**Kick-off: small autonomous underwater vehicle for sonar survey**

Coastal survey firms and research stations want a torpedo-shaped vehicle that swims a programmed course without a tether. They work from small boats and do their own service with hand tools. We expect to build 12 a year. It is a premium product: getting the vehicle back matters more than a low price.

**What it must do**
- Carry a ring-shaped sonar: 200 mm outside, 110 mm bore, 65 mm long, 4 kg, 24 V, 30 W.
- Work at 200 m in sea water. Dry spaces are proof-tested at 3 MPa.
- Reach 2.5 knots, and run for 4 hours at 2 knots with the sonar on.
- Run on a 24 V system, drawing no more than 200 W in steady running.
- Heel no more than 10° in a full turn at top speed, or the sonar record is lost.
- Come up by itself if the power fails, then show a light and send its position from above the water.

**Handling**
- At most 2.2 m long, 750 mm wide and 800 mm high, to fit the boats' racks. It may lie in a cradle.
- At most 65 kg with the sonar, for a small davit.
- A point for a tag line on its back.
- Crews must be able to arm, stop and charge it, change the sonar and trim it without opening a dry space.

**Loads**
Waves slap the tail while the vehicle lies at the surface. Allow 880 N up or down on the horizontal control surfaces, shared evenly between port and starboard, with 18 N m about their hinges in total. Allow 4 N m about the rudder's axis.

**Our shop**
We build marine instruments in small numbers. We have no laminating shop, and 12 a year won't pay for metal moulds.

---

## What 200 m, 65 kg and a wave ask for

At 200 m the pressure is 1,025 × 9.81 × 200 = 2.0 MPa, so the 3 MPa proof test is 1.5 times the working load. A vehicle that dives under way must weigh almost what it displaces, so the 65 kg limit also caps the sealed volume.

The hardest structural case comes at the surface. The wave's 880 N acts at the elevator's hinge, 1,046 mm behind the main bulkhead: 920 N m. Each side takes 440 N and 9 N m.

## Choosing the layout

| Question | Chosen | Alternative | Why it loses |
|---|---|---|---|
| Hull | Flooded shell, foam, one dry housing | Sealed hull round the sonar | At 220 mm across and 1.9 m long it displaces 74 kg and must weigh that to dive. At 1.6 m it passes with 62 kg, but the tail loses lever |
| Depth control | Slight buoyancy, held down by the elevator | Vertical thrusters | They hover, which nobody asks for, and add wet drives and steady draw |
| Elevator | Two halves, driven separately | One piece | Full rudder heels the vehicle with about 6.7 N m. The low weight alone would hold that only at 32° |
| Thrust | Pump jet low in the belly | Open propeller at the tail | More efficient, but near the surface and within reach of the tag line |

The hull is 294 mm across at its fullest. Aft of it a slim boom rises at 15° to the tail. The single rudder tab stands on top, with the light inside it and the antenna just below.

## One dry housing

Battery and electronics share an aluminium tube, 160 mm outside and 500 mm long over its caps. Between the seal lands the wall is 4 mm: 3 × 160 / (2 × 4) = 60 MPa at proof pressure. I estimate buckling at 7 MPa, still to be tested. Each cap has two O-rings.

The 21.6 V, 21 Ah pack holds 450 Wh. It falls from 25 to 18 V as it empties, and the sonar needs 24 V. A 40 W converter on the controller board holds that, and draws 30 / 0.88 = 34 W for the sonar's 30. Cruising takes about 62 W for the pump, 34 W for the sonar and 10 W for the rest, which gives 450 / 106 = 4.2 hours.

## Floating by less than one per cent

Fifteen blocks of closed-cell foam, rated to crush at 4.5 MPa, fill the flooded hull. They work at 2.0 / 4.5 = 44% of that. The weights add up to about 53.0 kg against 53.4 kg of water displaced.

A stainless keel puts the centre of gravity 24 mm under the centre of buoyancy. That rights the vehicle with up to 53 × 9.81 × 0.024 = 12.5 N m. Trim plates in the nose, three of 10 mm and five of 1 mm, level it in the water.

## Carrying the wave from tail to keel

The shells carry none of this in my sums. Three bulkheads are joined by two pairs of 12 mm plates, with screws in line with the plates. At the main bulkhead the fore plates' feet stand 117 mm apart: 920 / 0.117 / 2 = 3.9 kN a foot, which even one of its two M6 can take.

The boom is an 80 × 4 mm tube. At the rear bulkhead's hub it sees 880 × 0.688 = 605 N m, or 40 MPa on its 79 mm seat. Tripled beside a screw hole, that is still 120 MPa. A 10 mm spar carries the fins and hinges. Across its two hinge-arm screws it sees 440 × 0.068 = 30 N m, or 50 MPa in bending. The hinges stand 123 mm behind it, so each side also twists it with 440 × 0.123 = 54 N m, about 40 MPa of shear. The hinge arms are stressed most: 220 N, 110 mm behind the aft screw, gives about 155 MPa. At the edge of the screw's hole that about doubles, past the alloy's 276 MPa yield. A single slap only yields it there, but repeated ones could crack it: the fatigue life must be worked out, and the arm widened if it falls short.

## One eye for the davit, one for the tag line

With its hull full of water the vehicle weighs about 53 + 20 = 73 kg. The davit's eye is a 6 mm plate on the main bulkhead, held by two M6 screws, which rises through the fore shells' upper seam. Each one is load-tested with 150 kg: 1,470 N on the 2 × 5 × 6 mm beside its 22 mm hole, or 25 MPa. It stands 28 mm behind the centre of gravity, so the vehicle hangs about 10° nose down. Its drag costs the pump about 2 W at 2 knots. Crews lift slowly, so that the hull drains to less than the davit's 65 kg before it hangs free. How long that takes is still to be timed; if it is too long for a rolling boat, the shells need larger drains.

The tag line's eye bolt sits in the boom's 4 mm wall, which mustn't carry that weight. A common lifting eye of that thread has a 25 mm loop and would take the davit's hook. This one has a 10 mm hole, too small for it.

## Elevator drives that hold without power

Each half has a stepper, a worm and a 40-tooth wheel in a sealed case at the boom's foot. A crank and a rod through the boom turn the surface at about 1:1.

| Drive | Needed | Available |
|---|---|---|
| Elevator half | 9 N m | 1 N m × 40 × 0.4 = 16 N m at 30°/s |
| Rudder | 4 N m | 4 N m rated, 8 N m stall |
| Pump | 0.21 N m | 0.25 N m at 4,200 rpm |

If the slap spread evenly over the chord, it would act 31.5 mm behind the hinge and give 14 N m, still under 16. The worm's 4.1° lead angle locks the surface, so no brake is needed. At the 24 N m stall its thrust is 24 / 0.025 = 960 N, which angular-contact bearings take. The rod then carries 24 / 0.045 = 530 N, or 570 N at the ends of travel. It buckles at 1.3 kN over the 825 mm between its ball centres.

## A jet from the belly

A bought flooded motor turns a four-bladed impeller in a 52 mm duct. I expect 5.5 l/s through the 40 mm nozzle, at 4.4 m/s. At 2.5 knots the thrust is 1,025 × 0.0055 × (4.38 − 1.29) = 17 N. That is 22 W of useful work for 115 W drawn: the price of a small, sheltered jet.

## Making twelve a year without moulds in metal

| Pieces | Material | Process and what it asks |
|---|---|---|
| Four hull shells | ASA, 4 mm | Vacuum-formed; split on the centre plane so that each half leaves its mould |
| Nose, tail, fins, elevators, tab, pump casing and impeller | PA12 | Powder-printed; hollow rooms need openings |
| Frame plates, spar, hinge arms, lifting eye | Aluminium 6061-T6 | Laser-cut, then drilled in jigs |
| Bulkheads, housing, boom, actuator cases | Aluminium 6061-T6 | Turned or milled, anodised |
| Keel, cranks | Stainless 316 | Milled |
| Trim plates | Stainless 316 | Laser-cut |
| Elevators' trailing strips | ASA, 3 mm | Laser-cut |
| Electronics tray | Aluminium 5052-H32 | Laser-cut and bent |
| Pump, output and elevator shafts, drive dogs | Stainless 316 | Turned; output and elevator shafts ground |
| Pushrods | Stainless 316 | Sawn tube, tapped |
| Rudder shaft | Titanium grade 2 | Turned and ground |
| Worms | 16MnCr5 | Turned, hardened, ground; run in grease |
| Saddles, wet bushes | Acetal | Milled, turned |
| Floats | Foam | Milled, turned or sawn, then sealed |
| Circuit boards | FR4 | Etched and populated |

Motors, rudder servo, worm wheels, bearings, seals, battery, sensors, antenna, light and connectors are bought.

## Leads, arming and corrosion

Eight wet-mate plugs sit on the housing's aft cap, reached through the main bulkhead's window. Rudder and antenna leads run through the boom beside the rods. An arming plug in the back closes the battery's enable loop. Pulling it stops every drive, and the charger takes its place. Zinc anodes protect the aluminium.

## Building and servicing it

1. Build and leak-test both actuators and the housing on the bench.
2. Build the tail unit: rear bulkhead, boom, actuators, aft plates, the float between them, pump, the boom's floats, tail block and surfaces.
3. Bolt the lifting eye and the fore plates to the main bulkhead, then the tail unit. Add saddles, keel, housing and front bulkhead, and mate the plugs.
4. Fit the other floats and the shells, then sonar, trim plates and nose.

Six screws free the nose. Behind it, two nuts release the trim plates and three screws the sonar. The sonar's lead unplugs only at the housing.

## Check against the brief

| Target | Verdict |
|---|---|
| 2,200 × 750 × 800 mm | Met: 1,961 × 660 × 688 mm |
| 65 kg | Met once drained: 55 kg budget, parts sum 53.0 kg; to be weighed. Lifted out before it drains, it would hang on the davit with about 73 kg |
| Sonar's size and mass | Met: its 110 mm bore slides onto a 109.7 mm spigot, and its 4 kg is in the 53.0 kg |
| Sonar's 24 V supply | Met: the converter holds 24 V at up to 40 W, from a pack of 18 to 25 V |
| 200 m, 3 MPa proof | To be tested |
| 2.5 knots; 4 hours at 2 knots | To be tested; 4.2 hours expected from a new pack. One that has lost 6% to age or cold falls short, so a larger pack, and foam for its weight, must be worked out. Four hours' running leaves 450 / 4 − 106 = 6.5 W for any drag that the beacon and its foam add |
| 24 V, 200 W steady | Power met: about 160 W at top speed, though both steppers moving can briefly exceed 200 W. Voltage to be tested: the 24 V drives must still give their torque on a nearly empty pack |
| Tail loads | To be tested: the metal pieces hold a single slap by calculation, but the hinge arms' fatigue life must be worked out, and the printed tail block, fins and elevators need a load test. The rudder servo has no margin at its rating |
| 10° heel | To be tested; the elevator halves answer with 5.3 N m, leaving 6 to 7° |
| Rises without power | To be tested; 0.4 kg buoyant at the surface. Depth squeezes the foam: its loss at 200 m must be measured, and foam added if it comes near 0.4 litre. Missed if a flooded housing is what cuts the power |
| Light and radio above water | Light: to be tested, but its only window faces starboard; the tab needs another to port. Radio: missed by my sums, as the antenna stays awash, and the modem has no battery of its own |
| Tag line point | Met: a 10 mm eye on the boom's back |
| Arm, stop, charge, change sonar and trim with dry spaces shut | Met for all but the sonar: the dry spaces stay shut, but shells and a glued float must come off to free its lead. The lead needs a wet-mate joint within reach once the nose is off; its place has to be worked out |
| Service with hand tools | Met in part: hex keys and spanners undo the screws and nuts. Glued floats have to be cut free; which of them should be screwed on instead is undecided |
| No laminating, no metal moulds | Met |
| Cost | Not costed |

The weak spots are my own trade-offs:
- Spare buoyancy of 0.4 kg lifts only 0.4 litre out of the water, about the tab's volume. That weight at the tail also tips it down, so the antenna, below the tab, stays awash. The top of the tab needs a beacon with its own cells, position receiver and radio, and the hull enough foam to hold it clear of the water. Still to be worked out: whether the tab must grow for it, and so add heel, where the foam finds room, and whether the elevator can hold the added lift down at 2 knots.
- There is no drop weight, so a flooded housing sinks the vehicle. Question to the buyer: must it come up then too, at the price of a drop weight that outweighs the water let in, foam to carry it, and perhaps a larger hull?
- The buoyancy holds only in sea water, with the sonar or a dummy of its weight aboard.
- The front bulkhead's rim surrounds the sonar's last 22 mm, and the nose covers the rest. The acoustic loss must be measured.
- The eye bolt holds in a 4 mm tube wall. It is for the tag line, never for lifting.
- The model below doesn't have the beacon with its foam, the light's port window or the sonar's joint yet. It can't be released without them and the buyer's answer on a flooded housing.

design.py (build123d, millimetres) builds the pieces and their assembly, and ends with product, the parts list, where each made piece names the folder of its shop programs. Its other words: bodies: what moves as one, the first standing still; joins: how the copies of a body hold; joints: a tree, each at 0 in the pose drawn; loops: pins that close a linkage; couples: gears, screws, belts and cables; cables: drawn only; order: each copy with the way it comes from, and how far; show: about six seconds of the product at work; stands: false if it is held, hung or bolted down; prop: only held or worked on; yearly: how many are made in a year; spec: the ratings, loads, sizes and flows of such a product; drives: what moves each axis; tools: tool points with their payload; balances: it walks, flies, swims or balances. Part 1 of 4:

FILE: design.py
"""Autonomous underwater vehicle: flooded hull, inner frame, one dry housing with the battery, a pump jet in the belly, a rudder and an elevator in two halves."""
import math
from bisect import bisect
from collections import namedtuple
from functools import cache

from build123d import *


# Hull sizes run from the nose face (x aft) and from a level datum line in the centre plane (y to starboard, z up).
LENGTH, BELLY, SKIN, SEAM = 1935, 171, 4, 0.5  # to the elevator's trailing edge; the belly's depth under the datum
HULL_ROWS = [(180, 113), (262, 119.5), (430, 132), (585, 144), (665, 147), (750, 143), (815, 137.5), (850, 134), (950, 130.5), (1065, 123.5), (1115, 116), (1210, 89), (1300, 68), (1390, 65), (1600, 65)]  # station, radius
CENTRE_ROWS = [(180, -10), (262, -10), (430, -5.5), (585, -1.5), (665, -3), (750, -16), (815, -27.5), (850, -31), (950, -40), (1065, -43)]  # station, height: the back runs straight to the shoulder
X_CAP, X_FORE, X_JOINT, X_TAIL = 18, 244, 830, 1520  # joints of the skin
X_SWEEP, BOOM_X, BOOM_Z, BOOM_ANGLE = 950, 1115, -36, 15  # the centre line bends from X_SWEEP into the boom's axis
NOSE_ROWS = [(0, 55, 67, 54, 67.5, 67, 27, 26), (18, 59, 67.7, 56, 69, 68, 14, 11), (70, 70.5, 69.6, 61.5, 76, 72, -3, -11), (92, 75.5, 70.4, 64, 80, 73, -14, -32), (106, 78.5, 70.9, 65.5, 85, 74, -46, -70),
             (122, 82, 71.5, 67.2, 93, 74, -70, -96), (146, 87.5, 72.4, 69.8, 102, 74, -84, -112), (190, 97, 74, 74.5, 111, 75, -94, -122),
             (X_FORE, 108.1, 76, 80.4, 118.1, 76, -100.4, -128.1)]  # x, crown, the deck edge's y and z, half width, the chine's y and z, keel
NOSE_EDGE, NOSE_WALL, NOSE_SPIGOT, NOSE_SCREW_AT, NOSE_FRAME = 1, 3.5, (56, 20, 6), (44, 36), (130, 58)  # frame: width and top of its window
SCREW_EDGE, SHELL_ANGLES, REAR_ANGLES, NOSE_ANGLES = 9, (12, 90, 168), (12, 90, 150), (65, 115, 160)  # shell screws, from the top seam
KEEL_SCREW_X, SEAM_BLOCK_X, SEAM_SCREW_Y = (465, 590, 725), 530, 14  # more screws beside the long seams of the forebody
VENTS = {"fore": [(650, 8, 6), (400, 158, 12), (780, 158, 12)], "aft": [(900, 8, 6), (900, 168, 10)]}  # station, angle, size
JET_PORTS, PORT_CUTTER, PORT_OUT = [(975, 1000, 26), (1160, 1212, 23)], 63, 15  # intake and outlet in the belly: stations of their round ends, half width

# Tail
TAIL_ROWS = [(X_TAIL, 65, 5.2, 139.8, 72.5, 2), (1565, 65, 17, 155, 85, 2.05), (1620, 65, 32, 175, 100, 2.3), (1700, 63, 55, 190, 121, 2.7), (1780, 57, 80, 194, 140, 2.8),
             (1846, 49, 104, 190, 152, 2.8), (1880, 43, 119, 187, 158, 2.6), (1900, 35, 131, 184, 160, 2.3), (1912, 24, 143, 178, 161, 2)]  # x, half width, bottom, top, widest line, fullness of the back
X_TAIL_END, TAIL_CAP_TOP, TAIL_SPIGOT, TAIL_BORE_R, TAIL_WALL, TAIL_RIB = 1846, 174, 22, 54, 4.5, 6
FIN_Z, FIN_APEX, FIN_TRAIL, FIN_SWEEP, FIN_ROOT, FIN_TIP, FIN_THICK, FIN_DROOP = 168, 1562, (1830, 1811), 29, 83, 330, (25, 13), 20  # pairs: at the root, at the tip
SPAR_X, SPAR_HALF, SPAR_ROOT_W, SPAR_TIP_W, SPAR_T, FIN_SCREWS, FIN_SCREW_SEAT = 1738, 235, 46, 26, 10, (125, 205), 9.2  # root tongue of both fins
ELEVATOR_X, ELEVATOR_Z, ELEVATOR_R, ELEVATOR_SPAN, ELEVATOR_CHORD = 1861, 205, 11, (0.6, 320), 51
STRIP_FROM, STRIP_TOP, STRIP_T, STRIP_SCREW_U, STRIP_SCREWS = 32, -4, 3, 38, (-130, 0, 130)
ARM_NOSE, ARM_TOP, ARM_PLAY, ARM_SCREW, ARM_SLOPE = 1696, 185, 3, 13, 58
HINGE_Y, HINGE_R, LUG_T, HINGE_PLAY, SLEEVE, HINGE_SHAFT_Y, SPAR_ANODE_Y = (92, 228), 8, 12, 0.6, (8.05, 10, 12), (70, 304), 165  # the hinges lie in pockets under the elevator
PEDESTAL_ROWS = [(138, 1534, 1820, 88), (165, 1580, 1834, 94), (185, 1608, 1842, 76), (205, 1632, 1844, 57), (240, 1670, 1846, 42), (290, 1720, 1856, 34), (328, 1754, 1866, 28)]  # z, leading edge, trailing edge, thickness
PEDESTAL_ROOM = [(158, 1610, 1790, 66), (185, 1624, 1796, 60), (205, 1646, 1800, 45), (240, 1682, 1806, 32), (290, 1730, 1816, 24), (318, 1752, 1822, 20)]
HEAD_ROWS = [(1740, 4, 340, 349, 345, 2), (1748, 11, 331, 357, 345, 2.2), (1772, 17, 324, 364, 345, 3), (1805, 19, 322, 367, 345, 3.5), (1860, 15, 323, 367, 345, 3.5), (1915, 4, 336, 366, 350, 3)]
HEAD_TOP, HEAD_SCREW_X = 364, 1840
RUDDER_X, RUDDER_SHAFT_Z, LOWER_BUSH_Z, TAB_SCREWS = 1817, (164, 452), 184, (388, 432)
STROBE_X, STROBE_TOP, STROBE_SIZE, STROBE_SCREW, STROBE_WINDOW = 1856, 478, (18, 80), 8, (13, 464)  # it shines through a port in the tab's starboard face
ANTENNA_X, ANTENNA_D, ANTENNA_Z = 1784, 16, (292, 352)
TAB_ROWS = [(367, 1780, 1926, 26), (400, 1789, 1946, 26), (436, 1793, 1961, 26), (456, 1795, 1960, 26), (468, 1798, 1947, 25), (482, 1806, 1940, 23), (495, 1822, 1938, 19), (506, 1845, 1937, 14),
            (513, 1868, 1936, 9), (517, 1893, 1926, 4)]
SHAFT_D, BUSH_BORE, BUSH_SEAT, BUSH_LENGTH, BUSH_FLANGE = 15.9, 16.2, 20, 11.5, (25, 2)  # the wet bushes still run in a seat that is 0.3 under size
BARB_D, BARB_AT = 20.7, 8  # it snaps into a groove of the sintered seat
SERVO, SERVO_Z, SERVO_AHEAD, SERVO_SHAFT, SERVO_SCREW, SERVO_PAD, RUDDER_PIN = (60, 30, 50), 113, 15, (8, 11), 18, 8, (3, 5.5)  # pin: size, height on the shaft
ELEVATOR_PIN, HORN_T, HORN_TIP_R, HORN_BALL_Y = (10, -44), 12, 9, 23

# Frame
X_FRONT, FRONT_Z, FRONT_T, FRONT_R, FRONT_RIM = 250, CENTRE_ROWS[0][1], 12, 110, 22
X_MAIN, MAIN_Z, WEB_T, RIM_W, RIM_BORE_R, RIM_LAND = 815, -29, 12, 30, 119, 5
REAR_T, HUB_D, HUB_LENGTH, REAR_SCREW_S = 12, 96, 60, 8
PLATE_T, FOOT_HALF, FOOT_SCREW, PLATE_THREAD = 12, 18, 11, 16.5  # a plate's foot has a dowel between two screws
FORE_Y, FORE_FEET, FORE_NOSE_SCREW, TRUSS_BAR, FORK_X = 82, (-86, 31), 34, 11, 764
AFT_Y, AFT_FEET, AFT_POST, AFT_LEG, AFT_SILL, REAR_FOOT = 30, (-119, 61), (875, 893), 20, -152, (86, 16, 9.5)  # rear feet: height on the boom, half width, screws
DOWEL, DOWEL_PROUD, DOWEL_PLAY = (6, 16), 7, 0.03
BOOM_D, BOOM_WALL, BOOM_SEAT, BOOM_SPAN, HUB_SCREWS, TAIL_SOCKET_S, TAIL_SCREW_S, TAIL_SCREW_SEAT = 80, 4, 79, (6, 590), (24, 48), 497, 545, 51.2
SADDLE_X, SADDLE_T, SADDLE_Z, SADDLE_SCREW_Z = (510, 680), 20, (-122, -58), -85
KEEL_X, KEEL_HALF, KEEL_BOLT_Y, KEEL_SEAT, SEAM_BLOCK = (450, 744), 40, 16, 6, (40, 50, 112)  # seam block: length, width, underside
ANODE_AT, ANODE, BUTTON_ANODE = (787, -86), (45, 12), (20, 8)
LIFT_T, LIFT_HALF, LIFT_FOOT, LIFT_SCREW_Z, LIFT_EYE = 6, 16, 36, (46, 84), (22, 128)  # the davit's eye on the main bulkhead; its hole's size and height
ALTIMETER_X, ALTIMETER_D, ALTIMETER_Z, CLAMP_Z, CLAMP_BOLT_Y = 781, 46, (-159, -114), (-141, -123), 21
INLET_D, INLET_Z, INLET_OUT, INLET_CLAMP, INLET_CLAMP_Z, INLET_BOLT_Y, INLET_SLIT, INLET_THREAD = 20, (38, 84), 34.5, (52, 46, 20), 62, 16, 1.5, (13, 12)  # for the arming plug and the charger
PAYLOAD_SIZE, PAYLOAD_BOLT_R, CLAMP_T = (200, 110, 65), 45, 15  # seat for a ring transducer 200 x 65
PAYLOAD_SPIGOT, SPIGOT_BORE, PAD_T, PAD_GAP = 50, 72, 3, 2.4  # the clamp bottoms on the bulkhead's spigot, with its rubber pad squeezed 20 %
TRIM_R, TRIM_TOP, TRIM_STACK, TRIM_BOLTS, TRIM_STUD = 83, -19, {"Trim plate": (10, 3), "Fine trim plate": (1, 5)}, ((-26, -34), (26, -34)), (65, 14)  # stack: thickness, count; stud: length, depth
FLOAT_GAP, FLOAT_EDGE, NOSE_FLOAT_ROWS, DECK_FLOAT = 0.5, 12, [(104, 73), (124, 87), (160, 95)], [(32, 15), (104, -11), (104, 57), (32, 54)]
EYE_BOLT_S, EYE_SEAT, EYE_WELL_D, EYE_WELL_WALL, EYE_RING = 210, 44, 56, 3, (88, 8)  # the ring on the back, across and high, round the eye for the tag line

# Pump jet
PUMP_Z, PUMP_BORE, PUMP_WALL, PUMP_HALF, PUMP_JOINT, PUMP_FLANGES, PUMP_BOLT = -111, 52, 3, 29.9, 1072, (10, 5), 24
INTAKE_ANGLE, INTAKE_BEND, INTAKE_FOOT, GRILLE = 45, 45, (945, 1046, -150), (2.5, (-13, 0, 13))  # foot: from, to, top; grille: thickness and places of its bars
PUMP_MOTOR_X, PUMP_MOTOR, PUMP_MOTOR_EARS, PUMP_MOTOR_SHAFT, PUMP_MOUNTS = 970, (36, 50), (22, 3), (5, 16), ((976, -138), (1054, -138))  # ears: from the axis, thickness
IMPELLER_X, IMPELLER_HUB, IMPELLER_PITCH, IMPELLER_BLADES, BLADE_ANGLE, BLADE_EDGE, TIP_GAP = (1076, 1094), 20, 60, 4, 16, 1.2, 0.5
STATOR_X, STATOR_VANES, NOZZLE_CONE, NOZZLE_D, NOZZLE_END, JET_HOLE = (1098, 1122), 5, (1106, 1126), 40, 1163, 52

# Actuators, about the wheel's centre, z along the output shaft and inboard
ACTUATOR_Y, ACTUATOR_H = 66, 28
MODULE, TEETH, WORM_D, BACKLASH, WHEEL_W, WHEEL_OUTSIDE, WORM_HALF, WORM_PHASE = 1.25, 40, 17.5, 0.2, 12, 54, 14, 0
CASE_HALF, CASE_BOTTOM, CASE_T, CASE_BORE, CASE_BOLT_Y, CASE_BOLT_Z = 44, -56, 44, 56, (-46, 20), 13
COVER_D, COVER_BOLT_R, COVER_RING, FLANGE_BOLT, FLANGE_RING = 84, 37, 60, 14.5, 29
WORM_BEARING, WORM_BEARINGS_AT, SHAFT_BEARING, SHAFT_BEARING_AT, BEARING_FIT = (12, 24, 6), (-31, 21), (15, 28, 7), 11, 0.01  # inner rings are pressed on at the bench, but for the worm's far one; all others slide
SHIM = 0.2  # shims are picked at assembly, for 0.02 to 0.05 of end play
CRANK_Z, CRANK_T, CRANK_ARM, STOP_R, STOP_ANGLE, STOP_PIN, STOP_DEPTH = 32, 10, 45, 27, 54, (8, 14), 6.5
MOTOR_SIDE, MOTOR_LENGTH, MOTOR_HOLES, MOTOR_PILOT, MOTOR_SHAFT = 56.4, 76, 47.14, 38.1, (6.35, 21)  # NEMA 23
FLANGE_T, CAN_BORE, CAN_MOUTH, CAN_END, CAN_FLOOR, CAN_SCREW_Z = 18, 78, 79.5, -116, 11, -7.5  # the wider mouth keeps its screw holes off the O-ring
ENCODER_SEAT, ENCODER_HOLES, ENCODER_PORT_Z, ENCODER_CAP = 23, 8.2, 34, (36, 42)
ROD_TUBE, ROD_THREAD, EYE_LENGTH, EYE_TO_TUBE, BALL_W = (10, 2.5), 20, 36, 23, 9  # M6 rod ends, ISO 12240-4

# Dry housing, x from the connector cap's outer face
HOUSING_Z, HOUSING_D, HOUSING_BORE, HOUSING_LENGTH, CAP_FLANGE, CAP_SPIGOT, CAP_FLOOR, CAP_BOLT_R = -32, 160, 144, 500, 10, 24, 16, 76
SEAL_LAND, RELIEF_BORE, RELIEF_RAMP, CAP_BOLT_ANGLES, JACK_ANGLES = 38, 152, 12, (45, 135, 240, 300), (0, 180)  # the uneven screws let a cap in one way only
HOUSING_RING, HOUSING_GROOVES, HOUSING_BOLT_R = (138.3, 3.53), (17, 25), 30  # O-ring AS568-253, drawn as stretched 1.6 % into its groove
PORT_THREAD = (11.11, 1.27)  # 7/16-20 UNF
PORTS = {"port elevator": (49, 4), "starboard elevator": (-49, 4), "payload": (16, 6), "altimeter": (-16, 6), "power": (0, 44), "antenna": (27, -46), "pump": (0, -48), "rudder": (-27, -46)}
SENSOR_PORTS, EARTH_AT, CAP_ANODE_AT = ((-34, 35), (34, 35)), (0, 22), (54, -26)
CONNECTOR_HEX, SLEEVE_THREAD, PLUG_END, SIGNAL_SHELL, POWER_SHELL = 6, (12, 28), 70, 16, 20  # a mated pair stands 70 off the cap
TRAY_Z, TRAY_T, TRAY_W, TRAY_LENGTH, TRAY_BOLTS, FOOT_T = -14, 2, 130, 440, (-30, 30), 8
BOARD_T, STANDOFF, BOARD_EDGE, UNIT_EDGE = 1.6, 8, 5, 16
CONTROLLER, DRIVER, MODEM, AHRS, CONVERTER = (120, 100), (64, 50), (70, 60), (30, 30), (51, 26, 11)
CONTROLLER_X, DRIVER_X, DRIVER_Y, MODEM_X, AHRS_X = -235, -120, 29, -350, -420
CONTROLLER_SOCKETS = {"supply": (50, 0), "port elevator driver": (50, -26), "starboard elevator driver": (50, 26), "port elevator encoder": (30, -43), "altimeter": (5, -43), "payload": (-22, -43),
                      "starboard elevator encoder": (30, 43), "pressure": (-12, 43), "leak": (-34, 43), "rudder": (-50, -26), "modem": (-52, 0), "attitude": (-52, 24), "pump": (-40, -43)}
DRIVER_SOCKETS, BRIDGE_AT, THERMAL_PAD = {"input": (-25, 0), "motor": (25, 0)}, ((0, -10), (0, 10)), (24, 36, 9)
PUMP_DRIVER, PUMP_DRIVER_X, BATTERY, BATTERY_X, PROBE, PROBE_AT = (40, 50, 14), -82, (320, 76, 44), -282, (12, 12, 40), (-104, 36)

PITCH = {2: 0.4, 3: 0.5, 4: 0.7, 5: 0.8, 6: 1, 8: 1.25, 10: 1.5, 12: 1.75, PORT_THREAD[0]: PORT_THREAD[1]}
DOWEL_FIT, SLEEVE_FIT = 0.02, 0.05  # the holes for dowels and for sleeve bushes are reamed this much under size
CAP_HEAD = {2: 3.8, 3: 5.5, 4: 7, 5: 8.5, 6: 10, 8: 13, 10: 16}

# What follows from the sizes
X, Y, Z = Vector(1, 0, 0), Vector(0, 1, 0), Vector(0, 0, 1)
UP = (Align.CENTER, Align.CENTER, Align.MIN)
DOWN = (Align.CENTER, Align.CENTER, Align.MAX)
SIDES = (-1, 1)  # port, starboard
BOOM = Pos(BOOM_X, 0, BOOM_Z) * Rot(0, -BOOM_ANGLE, 0)  # x along the boom, from the rear bulkhead's front face
ALONG = Location(Plane.YZ)  # lays a piece's z along x, its x along y
BOOM_WAY = Vector(math.cos(math.radians(BOOM_ANGLE)), 0, math.sin(math.radians(BOOM_ANGLE)))
BOOM_UP = BOOM_WAY.cross(Y)
LEAD, WHEEL_D = math.pi * MODULE, TEETH * MODULE
CENTRES = (WHEEL_D + WORM_D) / 2
FORE_TOP, FORE_BOTTOM = FORE_FEET[1] + FOOT_HALF, FORE_FEET[0] - FOOT_HALF
INLET_X = X_MAIN + WEB_T + INLET_OUT
X_HOUSING = X_FRONT + FRONT_T + HOUSING_LENGTH


# ---------------------------------------------------------------- Features that many pieces share

Bore = namedtuple("Bore", "at along d depth kind sink seat lead point", defaults=("drill", 0, None, 0, False))
# kind: drill, ream, blind ream, tap (blind) or thread (tapped through); sink: countersink's diameter; seat: a counterbore's diameter and depth;
# lead: how far the cut starts above a curved face; point: it is blind, and ends in the drill's point


def facing(at, way, x_dir=None):
    """A place whose z points that way."""
    return Location(Plane(origin=Vector(at), x_dir=x_dir, z_dir=Vector(way)))


def spot(place, x=0, y=0, z=0):
    return (place * Pos(x, y, z)).position


def way_of(place, x=0, y=0, z=1):
    return spot(place, x, y, z) - place.position


def both(places):
    """The places of the port side, then those of the starboard side."""
    return [place for side in SIDES for place in places(side)]


def polar(radius, angle):
    return radius * math.cos(math.radians(angle)), radius * math.sin(math.radians(angle))


def tap_drill(hole):
    """Size and depth of the drill that goes before the tap."""
    return round((hole.d - PITCH[hole.d]) * 20) / 20, hole.depth + 1.6 * PITCH[hole.d]


def drill(holes):
    """Cuts the holes into the piece that is being built."""
    for hole in holes:
        r, mouth = hole.d / 2, max(hole.d, hole.sink, hole.seat[0] if hole.seat else 0) / 2
        side = [(mouth, -hole.lead)]
        if hole.seat:
            side += [(mouth, hole.seat[1]), (r, hole.seat[1])]
        elif hole.sink:
            side += [(mouth, 0)] * bool(hole.lead) + [(r, mouth - r)]
        side.append((r, hole.depth))
        if hole.kind == "tap":
            core, depth = tap_drill(hole)
            side += [(core / 2, hole.depth), (core / 2, depth)]
        elif hole.kind == "blind ream":
            side += [(r - 0.1, hole.depth), (r - 0.1, hole.depth + 0.8)]
        place = Plane(origin=Vector(hole.at), z_dir=Vector(hole.along))
        outline = Wire.make_polygon([place.from_local_coords((a, 0, b)) for a, b in [(0, -hole.lead), *side, (0, side[-1][1] + 0.6 * side[-1][0] * hole.point)]])
        revolve(Face(outline), Axis(place.origin, place.z_dir), mode=Mode.SUBTRACT)


Turned = namedtuple("Turned", "outer inner grooves", defaults=(None, ()))
# outer, inner: (diameter, z, chamfer) from the low end to the high one; a pair as chamfer is (along, across); grooves: (diameter, from, to)


def lathe_lines(turned):
    """The outer and the inner line of a turned piece as (radius, z), with their chamfers."""
    low, high = (0, turned.outer[0][1]), (0, turned.outer[-1][1])
    inner = [*[low] * (turned.inner[0][0] == 0), *turned.inner, *[high] * (turned.inner[-1][0] == 0)] if turned.inner else [low, high]
    ring = [(*p, 0)[:3] for p in [*turned.outer, *inner[::-1]]]
    lines = [], []
    for k, (d, z, edge) in enumerate(ring):
        along, across = edge if isinstance(edge, tuple) else (edge, edge)
        for other in (ring[k - 1], ring[(k + 1) % len(ring)]) if edge else (None,):
            dr, dz = ((other[0] - d) / 2, other[1] - z) if edge else (0, 0)
            share = along / abs(dz) if dz else across / abs(dr) if dr else 0
            lines[k >= len(turned.outer)].append((d / 2 + dr * share, z + dz * share))
    return lines[0], lines[1][::-1]


def turn(turned):
    """Revolves the profile about z, into the piece that is being built."""
    outer, inner = lathe_lines(turned)
    with BuildSketch(Plane.XZ) as profile:
        with BuildLine():
            Polyline(*outer, *inner[::-1], close=True)
        make_face()
        for d, start, end in turned.grooves:
            with Locations((d / 2, start)):
                Rectangle(10, end - start, align=Align.MIN, mode=Mode.SUBTRACT)
    revolve(profile.sketch, Axis.Z)


def rounded(corners):
    """A flat face through (x, y) or (x, y, radius) corners."""
    with BuildSketch() as sketch:
        with BuildLine():
            Polyline(*[c[:2] for c in corners], close=True)
        make_face()
        for c in corners:
            if len(c) > 2:
                fillet(sketch.vertices().sort_by_distance((c[0], c[1], 0))[0], c[2])
    face = sketch.face()
    return face if face.normal_at().Z > 0 else -face


def lever(hub_r, tip_r, length):
    """A hub at the origin and a tip on +y, joined by tangents."""
    lean = math.degrees(math.asin((hub_r - tip_r) / length))
    (hx, hy), (tx, ty) = polar(hub_r, lean), polar(tip_r, lean)
    with BuildSketch() as sketch:
        with BuildLine():
            ThreePointArc((-hx, hy), (0, -hub_r), (hx, hy))
            Line((hx, hy), (tx, length + ty))
            ThreePointArc((tx, length + ty), (0, length + tip_r), (-tx, length + ty))
            Line((-tx, length + ty), (-hx, hy))
        make_face()
    return sketch.face()


Flange = namedtuple("Flange", "start end leg up holes")
# The bend begins on the web's edge from start to end, with the web on its left; leg: from the web's near face to the flange's end;
# holes: (along the edge, from the web's near face, diameter)


def flange_frame(flange, thickness):
    """Where the bend begins, and the ways along it, out of the web and up the flange."""
    along = (Vector(flange.end) - Vector(flange.start)).normalized()
    return Vector(flange.start) + Z * (thickness if flange.up > 0 else 0), along, along.cross(Z), Z * flange.up


def flange_holes(flange, thickness, radius):
    root, along, out, up = flange_frame(flange, thickness)
    return [Bore(root + along * a + up * h + out * (radius + thickness), -out, d, thickness) for a, h, d in flange.holes]


def fold(web, thickness, radius, flanges):
    """A sheet in z = 0 to thickness with flanges bent square, into the piece that is being built."""
    extrude(web, thickness, dir=Z)
    for flange in flanges:
        root, along, out, up = flange_frame(flange, thickness)
        with BuildSketch(Plane(root, out, out.cross(up))) as section:
            with Locations((0, radius)):
                Circle(radius + thickness)
                Circle(radius, mode=Mode.SUBTRACT)
                Rectangle(20, 20, align=(Align.MIN, Align.MAX), mode=Mode.INTERSECT)
            with Locations((radius, radius)):
                Rectangle(thickness, flange.leg - radius, align=Align.MIN)
        extrude(section.sketch, math.dist(flange.start, flange.end), dir=along)
        drill(flange_holes(flange, thickness, radius))


def smooth(rows, x):
    """The row at x, on curves that pass through the given rows and never overshoot them."""
    rates = [[(v - u) / (b[0] - a[0]) for u, v in zip(a, b)] for a, b in zip(rows, rows[1:])]
    slopes = [rates[0], *([2 * p * q / (p + q) if p * q > 0 else 0 for p, q in zip(a, b)] for a, b in zip(rates, rates[1:])), rates[-1]]
    k = min(max(bisect([row[0] for row in rows], x) - 1, 0), len(rows) - 2)
    h = rows[k + 1][0] - rows[k][0]
    t = (x - rows[k][0]) / h
    return [(1 + 2 * t) * (1 - t) ** 2 * a + t * (1 - t) ** 2 * h * p + t * t * (3 - 2 * t) * b + t * t * (t - 1) * h * q
            for a, b, p, q in zip(rows[k], rows[k + 1], slopes[k], slopes[k + 1])]


def spaced(start, end, step):
    count = max(math.ceil(abs(end - start) / step - 1e-9), 1)
    return [start + (end - start) * k / count for k in range(count + 1)]


def rate(rows, x, k=1):
    return smooth(rows, x + 0.5)[k] - smooth(rows, x - 0.5)[k]


def hull_section(x, wall=0.0):
    """Centre height, tilt and radius of the hull's round section at a station, wall inside the skin."""
    rise, run = math.tan(math.radians(BOOM_ANGLE)), BOOM_X - X_SWEEP
    t, ahead = min(max((x - X_SWEEP) / run, 0), 1), smooth(CENTRE_ROWS, min(x, X_SWEEP))[1]
    bent = t * t * (3 - 2 * t)
    centre = ahead + bent * (BOOM_Z - ahead) + t * (1 - t) * run * ((1 - t) * rate(CENTRE_ROWS, X_SWEEP) - t * rise) + max(x - BOOM_X, 0) * rise
    return centre, BOOM_ANGLE * bent, smooth(HULL_ROWS, x)[1] - wall * math.hypot(1, rate(HULL_ROWS, x))


def hull_r(x, wall=0.0):
    return hull_section(x, wall)[2]


def boom_r(s, wall=0.0):
    return hull_r(BOOM_X + s * BOOM_WAY.X, wall)


def skin_at(x, angle):
    """A place on the skin, its z pointing out; angle from the top seam toward starboard."""
    def point(station, turn_by):
        centre, tilt, r = hull_section(station)
        return spot(Pos(station, 0, centre) * Rot(0, -tilt, 0) * Rot(-turn_by, 0, 0), z=r)
    return facing(point(x, angle), (point(x + 1, angle) - point(x - 1, angle)).cross(point(x, angle + 0.5) - point(x, angle - 0.5)))


def nose_section(x, wall=0.0):
    """Deck, starboard flank, chin and port flank: four arcs, which run from the square tip into the hull's circle."""
    _, crown, edge_y, edge_z, half, chine_y, chine_z, keel = smooth(NOSE_ROWS, x)
    chine_z, keel = (z + wall * math.hypot(1, rate(NOSE_ROWS, x - wall / 2, k)) for z, k in ((chine_z, 6), (keel, 7)))
    flank = [(edge_y - 0.85 * wall, edge_z - 0.85 * wall), (half - wall, (edge_z - wall + chine_z) / 2), (chine_y - 0.85 * wall, chine_z)]
    ring = [Vector(x, y, z) for y, z in [(0, crown - wall), *flank, (0, keel), *[(-y, z) for y, z in flank[::-1]]]]
    return [Edge.make_three_point_arc(ring[k - 1], ring[k], ring[k + 1]) for k in range(0, 8, 2)]


def nose_loft(sections):
    return Solid.make_loft([Wire([Edge.make_spline([arc @ (k / 10) for k in range(11)], parameters=list(range(11))) for arc in arcs]) for arcs in sections])


@cache
def nose():
    return nose_loft([nose_section(x) for x in spaced(0, X_FORE - SEAM / 2, 7)])


@cache
def hull(start, end, wall=0.0):
    """The hull between two stations, lofted through its round sections."""
    sections = [(x, *hull_section(x, wall)) for x in spaced(start, end, 25)]
    return Solid.make_loft([Wire.make_circle(r, Plane((x, 0, z), way_of(Rot(0, -tilt, 0)), way_of(Rot(0, -tilt, 0), 1, 0, 0)))
                            for x, z, tilt, r in sections])


def slab(x=(-10, 2000), y=(-400, 400), z=(-200, 600)):
    """All that lies within these bounds."""
    (x0, x1), (y0, y1), (z0, z1) = sorted(x), sorted(y), sorted(z)
    return Solid.make_box(x1 - x0, y1 - y0, z1 - z0, Plane((x0, y0, z0)))


def fairing(rows, start, end, wall=0.0, step=12):
    """A smooth body through rows of (x, half width, bottom, top, widest line, fullness of the back)."""
    wires = []
    for x in spaced(start, end, step):
        row, ahead, behind = smooth(rows, x), smooth(rows, x - 0.5), smooth(rows, x + 0.5)
        half, bottom, top = (row[k] + way * wall * math.hypot(1, behind[k] - ahead[k]) for k, way in ((1, -1), (2, 1), (3, -1)))
        points = []
        for k in range(32):
            c, s = polar(1, k * 360 / 32 - 90)
            n, high = (row[5], top - row[4]) if s > 0 else (2, row[4] - bottom)
            reach = (abs(c) ** n + abs(s) ** n) ** (-1 / n)
            points.append(Vector(x, half * reach * c, row[4] + high * reach * s))
        wires.append(Wire([Edge.make_spline(points, periodic=True, parameters=list(range(33)))]))
    return Solid.make_loft(wires)


def foil(lead, trail, thick, place, full=0.0):
    """A symmetric NACA section with a blunt trailing edge; place(x, across) gives its points, and full swells its rear."""
    side = []
    for k in range(1, 13):
        u = (k / 12) ** 2
        side.append((lead + u * (trail - lead), thick / 2 * abs(2.969 * u ** 0.5 - 1.26 * u - 3.516 * u ** 2 + 2.843 * u ** 3 - 1.036 * u ** 4) ** (1 - full * u) + u * u))
    points = [Vector(place(x, w)) for x, w in [*side[::-1], (lead, 0), *((x, -w) for x, w in side)]]
    return Wire([Edge.make_spline(points, parameters=list(range(25))), Edge.make_line(points[-1], points[0])])


def blade(rows, step=9, full=0.0):
    """An upright fin through rows of (height, leading edge, trailing edge, thickness)."""
    runs = [0]
    for a, b in zip(rows, rows[1:]):
        runs.append(runs[-1] + math.hypot(b[0] - a[0], b[1] - a[1]))
    even = [smooth([(run, *row) for run, row in zip(runs, rows)], s)[1:] for s in spaced(0, runs[-1], step)]
    return Solid.make_loft([foil(lead, trail, thick, lambda x, w: (x, w, z), full) for z, lead, trail, thick in even])


def round_bar(d, place, start, end):
    """A round bar along the z of a place."""
    return Solid.make_cylinder(d / 2, end - start, Plane(place * Pos(0, 0, start)))


# ---------------------------------------------------------------- Standard parts

@cache
def make_screw(d, length, head="cap"):
    """ISO 4762 cap, ISO 7380 button, ISO 10642 countersunk, or a pan head tapping screw."""
    tip, across = (d, -length, 0.1 * d), {"cap": CAP_HEAD.get(d), "button": 1.9 * d, "pan": 1.9 * d, "sunk": 2.24 * d}[head]
    top = {"cap": d, "button": 0.55 * d, "pan": 0.7 * d, "sunk": 0}[head]
    crown = {"cap": [(d, 0), (across, 0), (across, top, 0.08 * d)], "sunk": [(d, -0.62 * d), (across, 0)]}.get(head, [(d, 0), (across, 0), (across, 0.3 * top), (0.6 * across, top)])
    with BuildPart() as screw:
        turn(Turned([tip, *crown]))
        with BuildSketch(Plane.XY.offset(top)):
            RegularPolygon(0.4 * d if head == "cap" else 0.3 * d, 6, major_radius=False)
        extrude(amount=-0.4 * d, mode=Mode.SUBTRACT)
    return screw.part


@cache
def make_nut(d, flats, height):
    with BuildPart() as nut:
        with BuildSketch():
            RegularPolygon(flats / 2, 6, major_radius=False)
            Circle(d / 2, mode=Mode.SUBTRACT)
        extrude(amount=height)
    return nut.part


@cache
def make_ring(bore, outside, length, start=0, edge=0.0):
    """Pins, washers, standoffs, inserts, magnets, bumpers, anodes, seals and bearing rings."""
    end = start + length
    with BuildPart() as ring:
        turn(Turned([(outside, start, edge), (outside, end, edge)], [(bore, start, edge), (bore, end, edge)] if bore else None))
    return ring.part


@cache
def make_bearing_ring(size, outer):
    """The row of balls is drawn as a bead on the inner ring, which runs in the outer ring's groove."""
    bore, outside, width = size
    race = bore + 0.32 * (outside - bore)
    with BuildPart() as ring:
        add(make_ring(race + 0.5, outside, width, 0, 0.3) if outer else make_ring(bore, race, width, 0, 0.3))
        with Locations((0, 0, width / 2)):
            Torus(race / 2, 0.7 + 0.02 * outer, mode=Mode.SUBTRACT if outer else Mode.ADD)
    return ring.part


@cache
def make_o_ring(bore, cord):
    with BuildPart() as ring:
        Torus((bore + cord) / 2, cord / 2)
    return ring.part


# ---------------------------------------------------------------- Skin

FOREBODY, AFTERBODY = (X_FORE - 30, X_JOINT + 20), (X_JOINT - 30, X_TAIL + 50)  # a little longer than their shells


def shell_screws(x, side, angles=SHELL_ANGLES):
    return [skin_at(x, side * angle) for angle in angles]


def nose_screws(side):
    return shell_screws(X_FORE - SCREW_EDGE, side, NOSE_ANGLES)


def fore_shell_screws(side):
    """At the front bulkhead, at the main bulkhead, and in the seam block."""
    return shell_screws(X_FORE + SCREW_EDGE, side) + shell_screws(X_JOINT - SCREW_EDGE, side) + [skin_at(SEAM_BLOCK_X, side * beside_seam(SEAM_BLOCK_X))]


def keel_screws(side):
    return [skin_at(x, side * (180 - beside_seam(x))) for x in KEEL_SCREW_X]


def beside_seam(x):
    return math.degrees(math.asin(SEAM_SCREW_Y / hull_r(x)))


def aft_shell_screws(side):
    rear = BOOM_X + (REAR_SCREW_S * BOOM_WAY.X)
    return shell_screws(X_JOINT + SCREW_EDGE, side) + shell_screws(rear, side, REAR_ANGLES) + [
        skin_at(X_TAIL - TAIL_SPIGOT / 2 + boom_r(400) * math.cos(math.radians(angle)) * BOOM_WAY.Z, side * angle) for angle in (45, 135)]


def under(places, d, depth, kind="drill", below=0.0, **words):
    """Holes in line with screws at these places, starting so far below their heads."""
    return [Bore(spot(place, z=-below), -way_of(place), d, depth, kind, **words) for place in places]


def vents(shell, side):
    return [Bore(spot(place := skin_at(x, side * angle)), -way_of(place), d, 7, lead=1) for x, angle, d in VENTS[shell]]


def fore_shell_holes(side):
    return [*under(fore_shell_screws(side) + keel_screws(side), 5.5, 6.5, below=-0.5, sink=12.2), *vents("fore", side),
            Bore((ALTIMETER_X, 0, -BELLY), Z, ALTIMETER_D + 2, 20)]


def aft_shell_holes(side):
    return [*under(aft_shell_screws(side), 5.5, 6.5, below=-0.5, sink=12.2), *vents("aft", side),
            Bore(spot(BOOM, EYE_BOLT_S, 0, 76), -BOOM_UP, EYE_WELL_D + 1, 24),
            Bore((INLET_X, 0, INLET_Z[1] + 22), -Z, INLET_D + 4, 18)]


def jet_ports():
    """For intake and outlet: where the middles of its round ends lie, in x and z, and its half width."""
    return [([(round(p.X), round(p.Z)) for x in ends for p in [spot(skin_at(x, 180), z=PORT_OUT)]], half) for *ends, half in JET_PORTS]


@cache
def make_fore_shell(side):
    if side > 0:
        return mirror(make_fore_shell(-1), Plane.XZ)
    with BuildPart() as shell:
        add(hull(*FOREBODY) & slab((X_FORE + SEAM / 2, X_JOINT - SEAM / 2), (-SEAM / 2, -200)))
        add(hull(*FOREBODY, SKIN), mode=Mode.SUBTRACT)
        add(slab((X_MAIN - LIFT_T - 1, X_MAIN + 1), beside([0], LIFT_HALF + 1), (LIFT_EYE[1] - 60, BELLY)), mode=Mode.SUBTRACT)  # for the lifting eye
        drill(fore_shell_holes(side))
    return shell.part


@cache
def make_aft_shell(side):
    if side > 0:
        return mirror(make_aft_shell(-1), Plane.XZ)
    with BuildPart() as shell:
        add(hull(*AFTERBODY) & slab((X_JOINT + SEAM / 2, X_TAIL - SEAM), (-SEAM / 2, -200)))
        add(hull(*AFTERBODY, SKIN), mode=Mode.SUBTRACT)
        for ends, half in jet_ports():
            with BuildSketch(Plane.XZ):
                SlotArc(Edge.make_line(*ends), PORT_CUTTER)
            extrude(amount=half, both=True, mode=Mode.SUBTRACT)
        drill(aft_shell_holes(side))
    return shell.part


NOSE_FLOOR = X_CAP + 8
NOSE_CAP_SCREWS = [facing((NOSE_FLOOR, side * NOSE_SCREW_AT[0], NOSE_SCREW_AT[1]), X) for side in SIDES]


def nose_spigot(play=0.0):
    with BuildSketch(Plane.YZ.offset(X_CAP)) as spigot:
        with Locations((0, NOSE_SCREW_AT[1])):
            RectangleRounded(NOSE_SPIGOT[0] + 2 * play, NOSE_SPIGOT[1] + 2 * play, 5 + play)
    return spigot.sketch


@cache
def make_nose_cap():
    """The square-cut tip, which takes the knocks."""
    with BuildPart() as cap:
        add(nose() & slab((-1, X_CAP)))
        extrude(nose_spigot(), NOSE_SPIGOT[2], dir=X)
        chamfer(cap.faces().sort_by(Axis.X)[-1].edges(), NOSE_EDGE)
        drill(under(NOSE_CAP_SCREWS, 3.3, 13, below=8))
    return cap.part


@cache
def make_nose_cone():
    """A straight deck over a stepped chin. It slides onto the front bulkhead's rim, and comes off by itself for payload and trim."""
    end, step, bore, frame = X_FORE - SEAM / 2, X_FRONT - FRONT_RIM - 2, FRONT_R + 0.2, NOSE_FLOAT_ROWS[0][0]
    room = nose_loft([nose_section(x, NOSE_WALL + max(x - step + 30, 0) / 6) for x in spaced(NOSE_FLOOR, step + 1, 7)])
    rib = slab((frame - NOSE_WALL, frame), z=(FRONT_Z + TRIM_TOP, 200)) - slab(y=beside([0], NOSE_FRAME[0] / 2), z=(-200, NOSE_FRAME[1]))  # the float is glued to it
    with BuildPart() as cone:
        add(nose() & slab((X_CAP, X_FORE)))
        add(room - rib, mode=Mode.SUBTRACT)
        with BuildSketch(Plane.XZ.shift_origin((0, 0, FRONT_Z))):
            Polygon((step, 0), (end + 1, 0), (end + 1, bore + 2), (end - 1, bore), (step, bore), align=None)
        revolve(axis=Axis((0, 0, FRONT_Z), X), mode=Mode.SUBTRACT)
        extrude(nose_spigot(0.2), NOSE_FLOOR - X_CAP + 1, dir=X, mode=Mode.SUBTRACT)
        drill(under(NOSE_CAP_SCREWS, 4.6, 8))
        drill(under(both(nose_screws), 5.5, 9, below=-0.5, sink=12.2))
        drill([Bore((step - 16, 0, FRONT_Z), way, d, BELLY) for way, d in ((Z, 5), (-Z, 14))])  # vent and drain
    return cone.part


# ---------------------------------------------------------------- Tail
# It is sized for a wave that slaps on it while the vehicle lies awash: 440 N on each half of the elevator.

def fin_foil(y, droop=0):
    """droop: how far its nose bends down, into the boom's back."""
    share, lead = max(abs(y) - FIN_ROOT, 0) / (FIN_TIP - FIN_ROOT), FIN_APEX + abs(y) * math.tan(math.radians(FIN_SWEEP))
    trail, thick = (root + (tip - root) * share for root, tip in (FIN_TRAIL, FIN_THICK))
    return foil(lead, trail, thick, lambda x, w: (x, y, FIN_Z + w - droop * ((trail - x) / (trail - lead)) ** 4))


def spar_corners(play=0.0):
    """It carries 36 N m a side, with 47 MPa."""
    half = [(SPAR_ROOT_W / 2 + play, HINGE_Y[0] + LUG_T), (SPAR_TIP_W / 2 + play, SPAR_HALF + 2 * play, 6)]
    right = [(c[0], -c[1], *c[2:]) for c in half[::-1]] + half
    return right + [(-c[0], *c[1:]) for c in right[::-1]]


@cache
def spar_room():
    return Solid.extrude(Pos(SPAR_X, 0, FIN_Z - SPAR_T / 2 - 0.15) * rounded(spar_corners(0.15)), Z * (SPAR_T + 0.3))


def bush_seat(at, way):
    return [Bore(at, way, BUSH_SEAT, BARB_AT, sink=BUSH_SEAT + 1.2), Bore(Vector(at) + way * (BARB_AT - 0.3), way, BARB_D + 0.5, BUSH_LENGTH - BARB_AT + 0.8)]


TAIL_SCREWS = [BOOM * Pos(TAIL_SCREW_S, 0, 0) * Rot(angle, 0, 0) * Pos(0, 0, TAIL_SCREW_SEAT) for angle in (-150, -90, 90, 150)]
TAIL_CAP_SCREWS = [facing((X_TAIL_END + 5, side * 36, 139), X, (0, side, -0.4)) for side in SIDES]
HEAD_SEAT = PEDESTAL_ROWS[-1][0]
SERVO_AT = Pos(RUDDER_X, 0, SERVO_Z)
SERVO_HOLES = [(side * SERVO_SCREW - SERVO_AHEAD, 0) for side in SIDES]
SERVO_SCREWS = [SERVO_AT * facing((*at, -SERVO_PAD), -Z) for at in SERVO_HOLES]


def tail_room():
    """The flooded inside of tail block and pedestal, less the boom's socket with its two frames, the spar's sleeve, the rudder's tube and the bosses"""
    socket, end, boom = TAIL_SOCKET_S, BOOM_SPAN[1], BOOM * ALONG
    with BuildPart() as room:
        add(fairing(TAIL_ROWS, X_TAIL + 8, X_TAIL_END + 8, TAIL_WALL))
        add(blade(PEDESTAL_ROOM, 14))
        for solid in [round_bar(BOOM_SEAT + 2 * TAIL_RIB, boom, socket + 1, end + 4), *[round_bar(140, boom, s, s + TAIL_RIB) for s in (socket, end - 2 * TAIL_RIB)],
                      *[round_bar(17, place, -8, 30) for place in TAIL_SCREWS], *[round_bar(17, place * Pos(2, 0, 0), -21, 5) for place in TAIL_CAP_SCREWS],
                      slab(beside([SPAR_X], SPAR_ROOT_W / 2 + TAIL_RIB), z=beside([FIN_Z], SPAR_T)), round_bar(BUSH_FLANGE[0] + 3, Pos(RUDDER_X, 0, 0), LOWER_BUSH_Z, HEAD_SEAT),
                      slab((ANTENNA_X - 60, RUDDER_X), z=(ANTENNA_Z[0] - TAIL_WALL, HEAD_SEAT)), slab(beside([RUDDER_X - SERVO_AHEAD], SERVO[0] / 2), beside([0], SERVO[1] / 2 - 2), (0, SERVO_Z))]:
            add(solid, mode=Mode.SUBTRACT)
    return room.part


@cache
def make_tail_block():
    """End of the boom: a ribbed shell with the fins' roots and the rudder's pedestal, which flares into its back."""
    room, boom = tail_room(), BOOM * ALONG
    with BuildPart() as block:
        add(fairing(TAIL_ROWS, X_TAIL, X_TAIL_END))
        add(blade(PEDESTAL_ROWS, full=0.55))
        for side in SIDES:
            add(Solid.make_loft([fin_foil(side * 20, FIN_DROOP), fin_foil(side * FIN_ROOT)]))
        add(round_bar(2 * boom_r(400, SKIN + 0.2), boom, 360, 450) & slab((X_TAIL - TAIL_SPIGOT, X_TAIL + 4)))
        with Locations((RUDDER_X, 0, HEAD_SEAT)):
            Cylinder(11, 8, align=UP)
        add(room, mode=Mode.SUBTRACT)
        with Locations(boom * Pos(0, 0, 300)):
            Cylinder(TAIL_BORE_R, TAIL_SOCKET_S - 310, align=UP, mode=Mode.SUBTRACT)
            Cylinder(BOOM_SEAT / 2 + 0.15, BOOM_SPAN[1] - 300, align=UP, mode=Mode.SUBTRACT)
            Cylinder(BOOM_D / 2 - BOOM_WALL, BOOM_SPAN[1] - 294, align=UP, mode=Mode.SUBTRACT)
        with Locations(boom * Pos(0, 0, TAIL_SOCKET_S - 1)):
            Cone(BOOM_SEAT / 2 + 3, BOOM_SEAT / 2 - 1, 4, align=UP, mode=Mode.SUBTRACT)
        add(spar_room(), mode=Mode.SUBTRACT)
        drill([*bush_seat((RUDDER_X, 0, LOWER_BUSH_Z), Z), Bore((RUDDER_X, 0, LOWER_BUSH_Z), Z, SHAFT_D + 1.1, 200), Bore((HEAD_SCREW_X, 0, HEAD_SEAT), -Z, 3.3, 16),
               Bore((ANTENNA_X, 0, HEAD_SEAT), -Z, 7, 46, seat=(ANTENNA_D + 0.3, HEAD_SEAT - ANTENNA_Z[0])),
               *[Bore(spot(BOOM, TAIL_SOCKET_S - 1, 0, side * 53), BOOM_WAY, 9, BOOM_SPAN[1] - TAIL_SOCKET_S) for side in SIDES],
               Bore((ANTENNA_X - 24, 0, ANTENNA_Z[0] - 2 * TAIL_WALL), Y, 5, 20)])  # vents and drains of the frames and the pedestal
        drill(under(TAIL_SCREWS, 4.6, 32, below=-20, seat=(10, 20)))
        drill(under(SERVO_SCREWS, 4.6, 30 + SERVO_PAD, below=-30, seat=(10, 30)))
        drill(under(TAIL_CAP_SCREWS, 3.3, 14, below=5))
        drill(under([place for side in SIDES for place in aft_shell_screws(side)[6:]], 6, 10, below=SKIN - 0.5))
    return block.part


def screw_way(place, wide, start):
    """A trough along a screw's axis, open to one side."""
    return Solid.extrude(place * Pos(20, 0, start) * rounded([(a * (20 + wide / 2), b * wide / 2, wide / 2 - 1) for a, b in ((-1, -1), (1, -1), (1, 1), (-1, 1))]), way_of(place) * 70)


@cache
def make_tail_cap():
    end = TAIL_ROWS[-1][0]
    room = fairing(TAIL_ROWS, X_TAIL_END - 2, end + 1, 3, step=5) - [screw_way(place, 14, -8) for place in TAIL_CAP_SCREWS]
    ways = [screw_way(place, 9, 0) for place in TAIL_CAP_SCREWS]
    with BuildPart() as cap:
        add(fairing(TAIL_ROWS, X_TAIL_END, end, step=5))
        add(room, mode=Mode.SUBTRACT)
        add([slab(z=(TAIL_CAP_TOP, 300)), *ways], mode=Mode.SUBTRACT)
        drill(under(TAIL_CAP_SCREWS, 4.6, 6))
    return cap.part


HEAD_SCREW = facing((HEAD_SCREW_X, 0, HEAD_SEAT + 8), Z)


@cache
def make_rudder_head():
    """Fairing on the pedestal, which holds the rudder's upper bush and covers the antenna."""
    with BuildPart() as head:
        add(fairing(HEAD_ROWS, HEAD_ROWS[0][0], HEAD_ROWS[-1][0], step=6))
        add(slab(z=(HEAD_SEAT, HEAD_TOP)), mode=Mode.INTERSECT)
        drill([*bush_seat((RUDDER_X, 0, HEAD_TOP), -Z), Bore((RUDDER_X, 0, HEAD_TOP), -Z, SHAFT_D + 1.1, 40), Bore((RUDDER_X, 0, HEAD_SEAT), Z, 22.3, 8.5, sink=23.5),
               Bore((ANTENNA_X, 0, HEAD_SEAT), Z, ANTENNA_D + 0.6, ANTENNA_Z[1] + 0.5 - HEAD_SEAT, sink=ANTENNA_D + 2), *under([HEAD_SCREW], 4.6, 40, below=-30, seat=(9, 30))])
    return head.part


STROBE = Pos(STROBE_X, 0, STROBE_TOP - STROBE_SIZE[1])
TAB_SCREW_AT = [facing((RUDDER_X, 11.5, z), Y) for z in TAB_SCREWS]
STROBE_SCREW_AT = STROBE * facing((0, 12.5, STROBE_SCREW), Y)


@cache
def make_tab():
    """Its top is domed, and its trailing edge flares out below the tip."""
    foot = TAB_ROWS[0][0]
    with BuildPart() as tab:
        add(blade(TAB_ROWS, 6))
        drill([Bore((RUDDER_X, 0, foot), Z, SHAFT_D + 0.2, RUDDER_SHAFT_Z[1] + 1 - foot, sink=SHAFT_D + 1.5),
               Bore((STROBE_X, 0, foot), Z, STROBE_SIZE[0] + 0.4, STROBE_TOP + 0.3 - foot, sink=STROBE_SIZE[0] + 1),
               Bore((STROBE_X, 0, STROBE_WINDOW[1]), Y, STROBE_WINDOW[0], 20), *under([*TAB_SCREW_AT, STROBE_SCREW_AT], 5.5, 12, sink=11.2, lead=3)])
    return tab.part


def fin_screws(side):
    return [facing((SPAR_X, side * y, FIN_Z - FIN_SCREW_SEAT), -Z) for y in FIN_SCREWS]


def hinge_face(top, bottom, ahead):
    """An eye on the hinge line, on a neck that slopes down to the heights top and bottom; ahead: the corners from there forward. x aft and y up."""
    (dx, dz), run = polar(HINGE_R, 90 + ARM_SLOPE), 1 / math.tan(math.radians(ARM_SLOPE))
    upper, lower = ((ELEVATOR_X + way * dx, ELEVATOR_Z + way * dz) for way in (1, -1))
    with BuildSketch() as outline:
        add(rounded([upper, (upper[0] - run * (upper[1] - top), top, 10), *ahead, (lower[0] - run * (lower[1] - bottom), bottom, 12), lower]))
        with Locations((ELEVATOR_X, ELEVATOR_Z)):
            Circle(HINGE_R)
    return outline.face()


def sleeve_seat(at, way, blind=False):
    """Reamed for a pressed sleeve bush, ISO 3547."""
    return Bore(at, way, SLEEVE[1] - SLEEVE_FIT, SLEEVE[2], "ream", sink=SLEEVE[1] + 1, point=blind)


ARM_SEAT = FIN_Z + SPAR_T / 2
ARM_SCREW_X = (SPAR_X - ARM_SCREW, SPAR_X + ARM_SCREW)
ARM_EYE = sleeve_seat((ELEVATOR_X, ELEVATOR_Z, LUG_T), -Z)
FIN_EYES = {side: sleeve_seat((ELEVATOR_X, side * (HINGE_Y[1] + LUG_T / 2), ELEVATOR_Z), -side * Y) for side in SIDES}
ARM_HOLES = [Bore((x, ARM_TOP, LUG_T / 2), -Y, 5.5, ARM_TOP - ARM_SEAT) for x in ARM_SCREW_X]


def hinge_arm_face():
    return hinge_face(ARM_TOP, ARM_SEAT, [(ARM_NOSE, ARM_TOP, 7), (ARM_NOSE, ARM_SEAT, 2)])


@cache
def make_hinge_arm():
    """It lies in the slot at the fin's root, bolted to the spar, and carries the elevator's inner hinge."""
    with BuildPart() as arm:
        extrude(hinge_arm_face(), LUG_T, dir=Z)
        drill([ARM_EYE, *ARM_HOLES])
    return arm.part


@cache
def make_fin(side):
    """Swept fin with a plain tip and a slot at its root. A rib under it rises into the elevator's outer hinge."""
    if side < 0:
        return mirror(make_fin(1), Plane.XZ)
    inner, outer = HINGE_Y
    rib = hinge_face(FIN_Z - 2, FIN_Z - 22, [(SPAR_X - 10, FIN_Z - 2), (SPAR_X + 55, FIN_Z - 22, 60)])
    with BuildPart() as fin:
        add(Solid.make_loft([fin_foil(FIN_ROOT), fin_foil(FIN_TIP)]))
        extrude(Plane.XZ.offset(-outer) * rib, LUG_T / 2, both=True)
        add(slab((ARM_NOSE - ARM_PLAY, LENGTH), (0, inner + LUG_T / 2 + ARM_PLAY)), mode=Mode.SUBTRACT)
        add(spar_room(), mode=Mode.SUBTRACT)
        drill([FIN_EYES[1], *under(fin_screws(1), 6.6, 6, sink=13.44, lead=4),
               Bore((SPAR_X, SPAR_ANODE_Y, FIN_Z), -Z, BUTTON_ANODE[0] + 1, 15)])
    return fin.part


SPAR_HOLES = both(lambda side: [*[Bore((0, side * y, 0), Z, 6, SPAR_T, "thread") for y in FIN_SCREWS], Bore((0, side * SPAR_ANODE_Y, 0), Z, 4, SPAR_T, "thread"),
                                *[Bore((x - SPAR_X, side * HINGE_Y[0], 0), Z, 5, SPAR_T, "thread") for x in ARM_SCREW_X]])

@cache
def make_tail_spar():
    with BuildPart() as spar:
        extrude(rounded(spar_corners()), SPAR_T, dir=Z)
        drill(SPAR_HOLES)
    return spar.part


def elevator_section():
    """Foil with a rebate for the strip; x aft and y up from the hinge line."""
    r = ELEVATOR_R
    with BuildSketch() as section:
        with BuildLine():
            ThreePointArc((0, r), (-r, 0), (0, -r))
            Polyline((0, -r), (22, -r), (STRIP_FROM - 0.5, STRIP_TOP - STRIP_T), (STRIP_FROM - 0.5, STRIP_TOP), (ELEVATOR_CHORD, STRIP_TOP), (ELEVATOR_CHORD, 1.5))
            TangentArc((0, r), (ELEVATOR_CHORD, 1.5), tangent=(1, 0))
        make_face()
    return section.face()


def hinge_pocket():
    """Room for an eye and for the swing of its neck; the elevator's back stays whole over it."""
    r, lean = HINGE_R + HINGE_PLAY, ARM_SLOPE - 24
    (x, z), (dx, dz) = polar(r, 90 + lean), polar(20, 180 + lean)
    with BuildSketch() as pocket:
        with BuildLine():
            ThreePointArc((r, 0), (0, r), (x, z))
            Polyline((x, z), (x + dx, z + dz), (x + dx, -20), (r, -20), (r, 0))
        make_face()
    return pocket.face()


ELEVATOR_MID, HORN_Y, SHAFT_STOP = sum(ELEVATOR_SPAN) / 2, HORN_BALL_Y - BALL_W / 2, (1, HINGE_SHAFT_Y[1] + 1.6)


@cache
def make_elevator(side):
    """Half of the cross bar, with its horn. The halves move together for pitch, and against each other for roll."""
    if side < 0:
        return mirror(make_elevator(1), Plane.XZ)
    (root, tip), (u, h), length = ELEVATOR_SPAN, ELEVATOR_PIN, ELEVATOR_SPAN[1] - ELEVATOR_SPAN[0]
    horn = rounded([(u - 11, -6), (u - HORN_TIP_R, h - HORN_TIP_R, HORN_TIP_R - 1), (u + HORN_TIP_R, h - HORN_TIP_R, HORN_TIP_R - 1), (u + 15, -6)])
    with BuildPart() as elevator:
        extrude(Plane.XZ.offset(-root) * elevator_section(), length, dir=Y)
        chamfer(elevator.faces().sort_by(Axis.Y)[-1].edges(), 0.5)
        extrude(Plane.XZ.offset(-HORN_Y) * horn, HORN_T, dir=-Y)
        for y, play in zip(HINGE_Y, (HINGE_PLAY / 2, 2 * HINGE_PLAY)):  # the inner hinge sets the end play
            extrude(Plane.XZ.offset(-y) * hinge_pocket(), LUG_T / 2 + play, both=True, mode=Mode.SUBTRACT)
        drill([Bore((0, tip, 0), -Y, 8.2, tip - HINGE_SHAFT_Y[0], sink=9.5), Bore((0, tip, 0), -Y, 5, length), Bore((u, HORN_Y, h), -Y, 7, HORN_T),
               Bore((*SHAFT_STOP, -ELEVATOR_R), Z, 2.3, ELEVATOR_R), *[Bore((STRIP_SCREW_U, ELEVATOR_MID + y, STRIP_TOP), Z, 2.3, 7.3) for y in STRIP_SCREWS]])
    return elevator.part


def strip_face():
    with BuildSketch() as strip:
        with Locations((STRIP_FROM, 0)):
            RectangleRounded(LENGTH - ELEVATOR_X - STRIP_FROM, ELEVATOR_SPAN[1] - ELEVATOR_SPAN[0], 1, align=(Align.MIN, Align.CENTER))
        with Locations(*[(STRIP_SCREW_U, y) for y in STRIP_SCREWS]):
            Circle(1.75, mode=Mode.SUBTRACT)
    return strip.face()


@cache
def make_trailing_strip():
    with BuildPart() as strip:
        extrude(strip_face(), STRIP_T, dir=Z)
    return strip.part


BUSH = Turned([(BUSH_FLANGE[0], -BUSH_FLANGE[1], 0.3), (BUSH_FLANGE[0], 0), (BARB_D, 0), (BARB_D, BUSH_LENGTH, (3, 0.6))], [(BUSH_BORE, -BUSH_FLANGE[1], 0.5), (BUSH_BORE, BUSH_LENGTH, 0.3)],
              [(BUSH_SEAT + 0.04, 0, BARB_AT)])
ELEVATOR_SHAFT = Turned([(7.95, y, 0.6) for y in HINGE_SHAFT_Y])
RUDDER_SHAFT = Turned([(SHAFT_D, 0, 0.8), (SHAFT_D, RUDDER_SHAFT_Z[1] - RUDDER_SHAFT_Z[0], 0.8)])
RUDDER_SHAFT_HOLES = [Bore((0, 0, 0), Z, SERVO_SHAFT[0] + DOWEL_PLAY, SERVO_SHAFT[1], "ream", sink=SERVO_SHAFT[0] + 1, point=True), Bore((SHAFT_D / 2, 0, RUDDER_PIN[1]), -X, RUDDER_PIN[0] - DOWEL_FIT, SHAFT_D, "ream"),
                      *[Bore((0, SHAFT_D / 2, z - RUDDER_SHAFT_Z[0]), -Y, 5, SHAFT_D, "thread") for z in TAB_SCREWS]]


@cache
def make_bush():
    with BuildPart() as bush:
        turn(BUSH)
    return bush.part


@cache
def make_elevator_shaft():
    with BuildPart() as shaft:
        turn(ELEVATOR_SHAFT)
    return shaft.part


@cache
def make_rudder_shaft():
    with BuildPart() as shaft:
        turn(RUDDER_SHAFT)
        drill(RUDDER_SHAFT_HOLES)
    return shaft.part


@cache
def make_servo_case():
    """Oil-filled rudder servo, from its base, about its output"""
    with BuildPart() as case:
        with BuildSketch():
            with Locations((-SERVO_AHEAD, 0)):
                RectangleRounded(*SERVO[:2], 4)
        extrude(amount=SERVO[2])
        drill([*[Bore((*at, 0), Z, 4, 9) for at in SERVO_HOLES], Bore((0, 0, SERVO[2]), -Z, SERVO_SHAFT[0] + 0.05, 30), Bore((0, 0, SERVO[2] - 9.95), -Z, 22, 6.1)])
    return case.part


@cache
def make_servo_output():
    d, top = SERVO_SHAFT[0], SERVO[2]
    with BuildPart() as shaft:
        turn(Turned([(d, top - 29), (d, top - 16), (21, top - 16), (21, top - 10), (d, top - 10), (d, top + SERVO_SHAFT[1], 0.5)]))
        drill([Bore((d / 2, 0, RUDDER_SHAFT_Z[0] + RUDDER_PIN[1] - SERVO_Z), -X, RUDDER_PIN[0] + DOWEL_FIT, d)])
    return shaft.part


# ---------------------------------------------------------------- Frame
# The plates butt on the bulkheads with their screws in line with their webs: 3.9 kN on an M6 at most, without the help of the shells.
# Bolted faces and the plates' lands under the anodes are masked in anodising, so that frame, boom, housing and actuators are one conductor.

FRONT = Pos(X_FRONT, 0, FRONT_Z) * ALONG
MAIN = Pos(X_MAIN, 0, MAIN_Z) * ALONG
REAR = BOOM * ALONG


def rim_taps(place, screws, below, depth=8.4, kind="tap"):
    """Tapped holes in the rim of the bulkhead at that place, under the skin's screws."""
    return under([place.inverse() * screw for screw in screws], 5, depth, kind, below=below, lead=0.6)
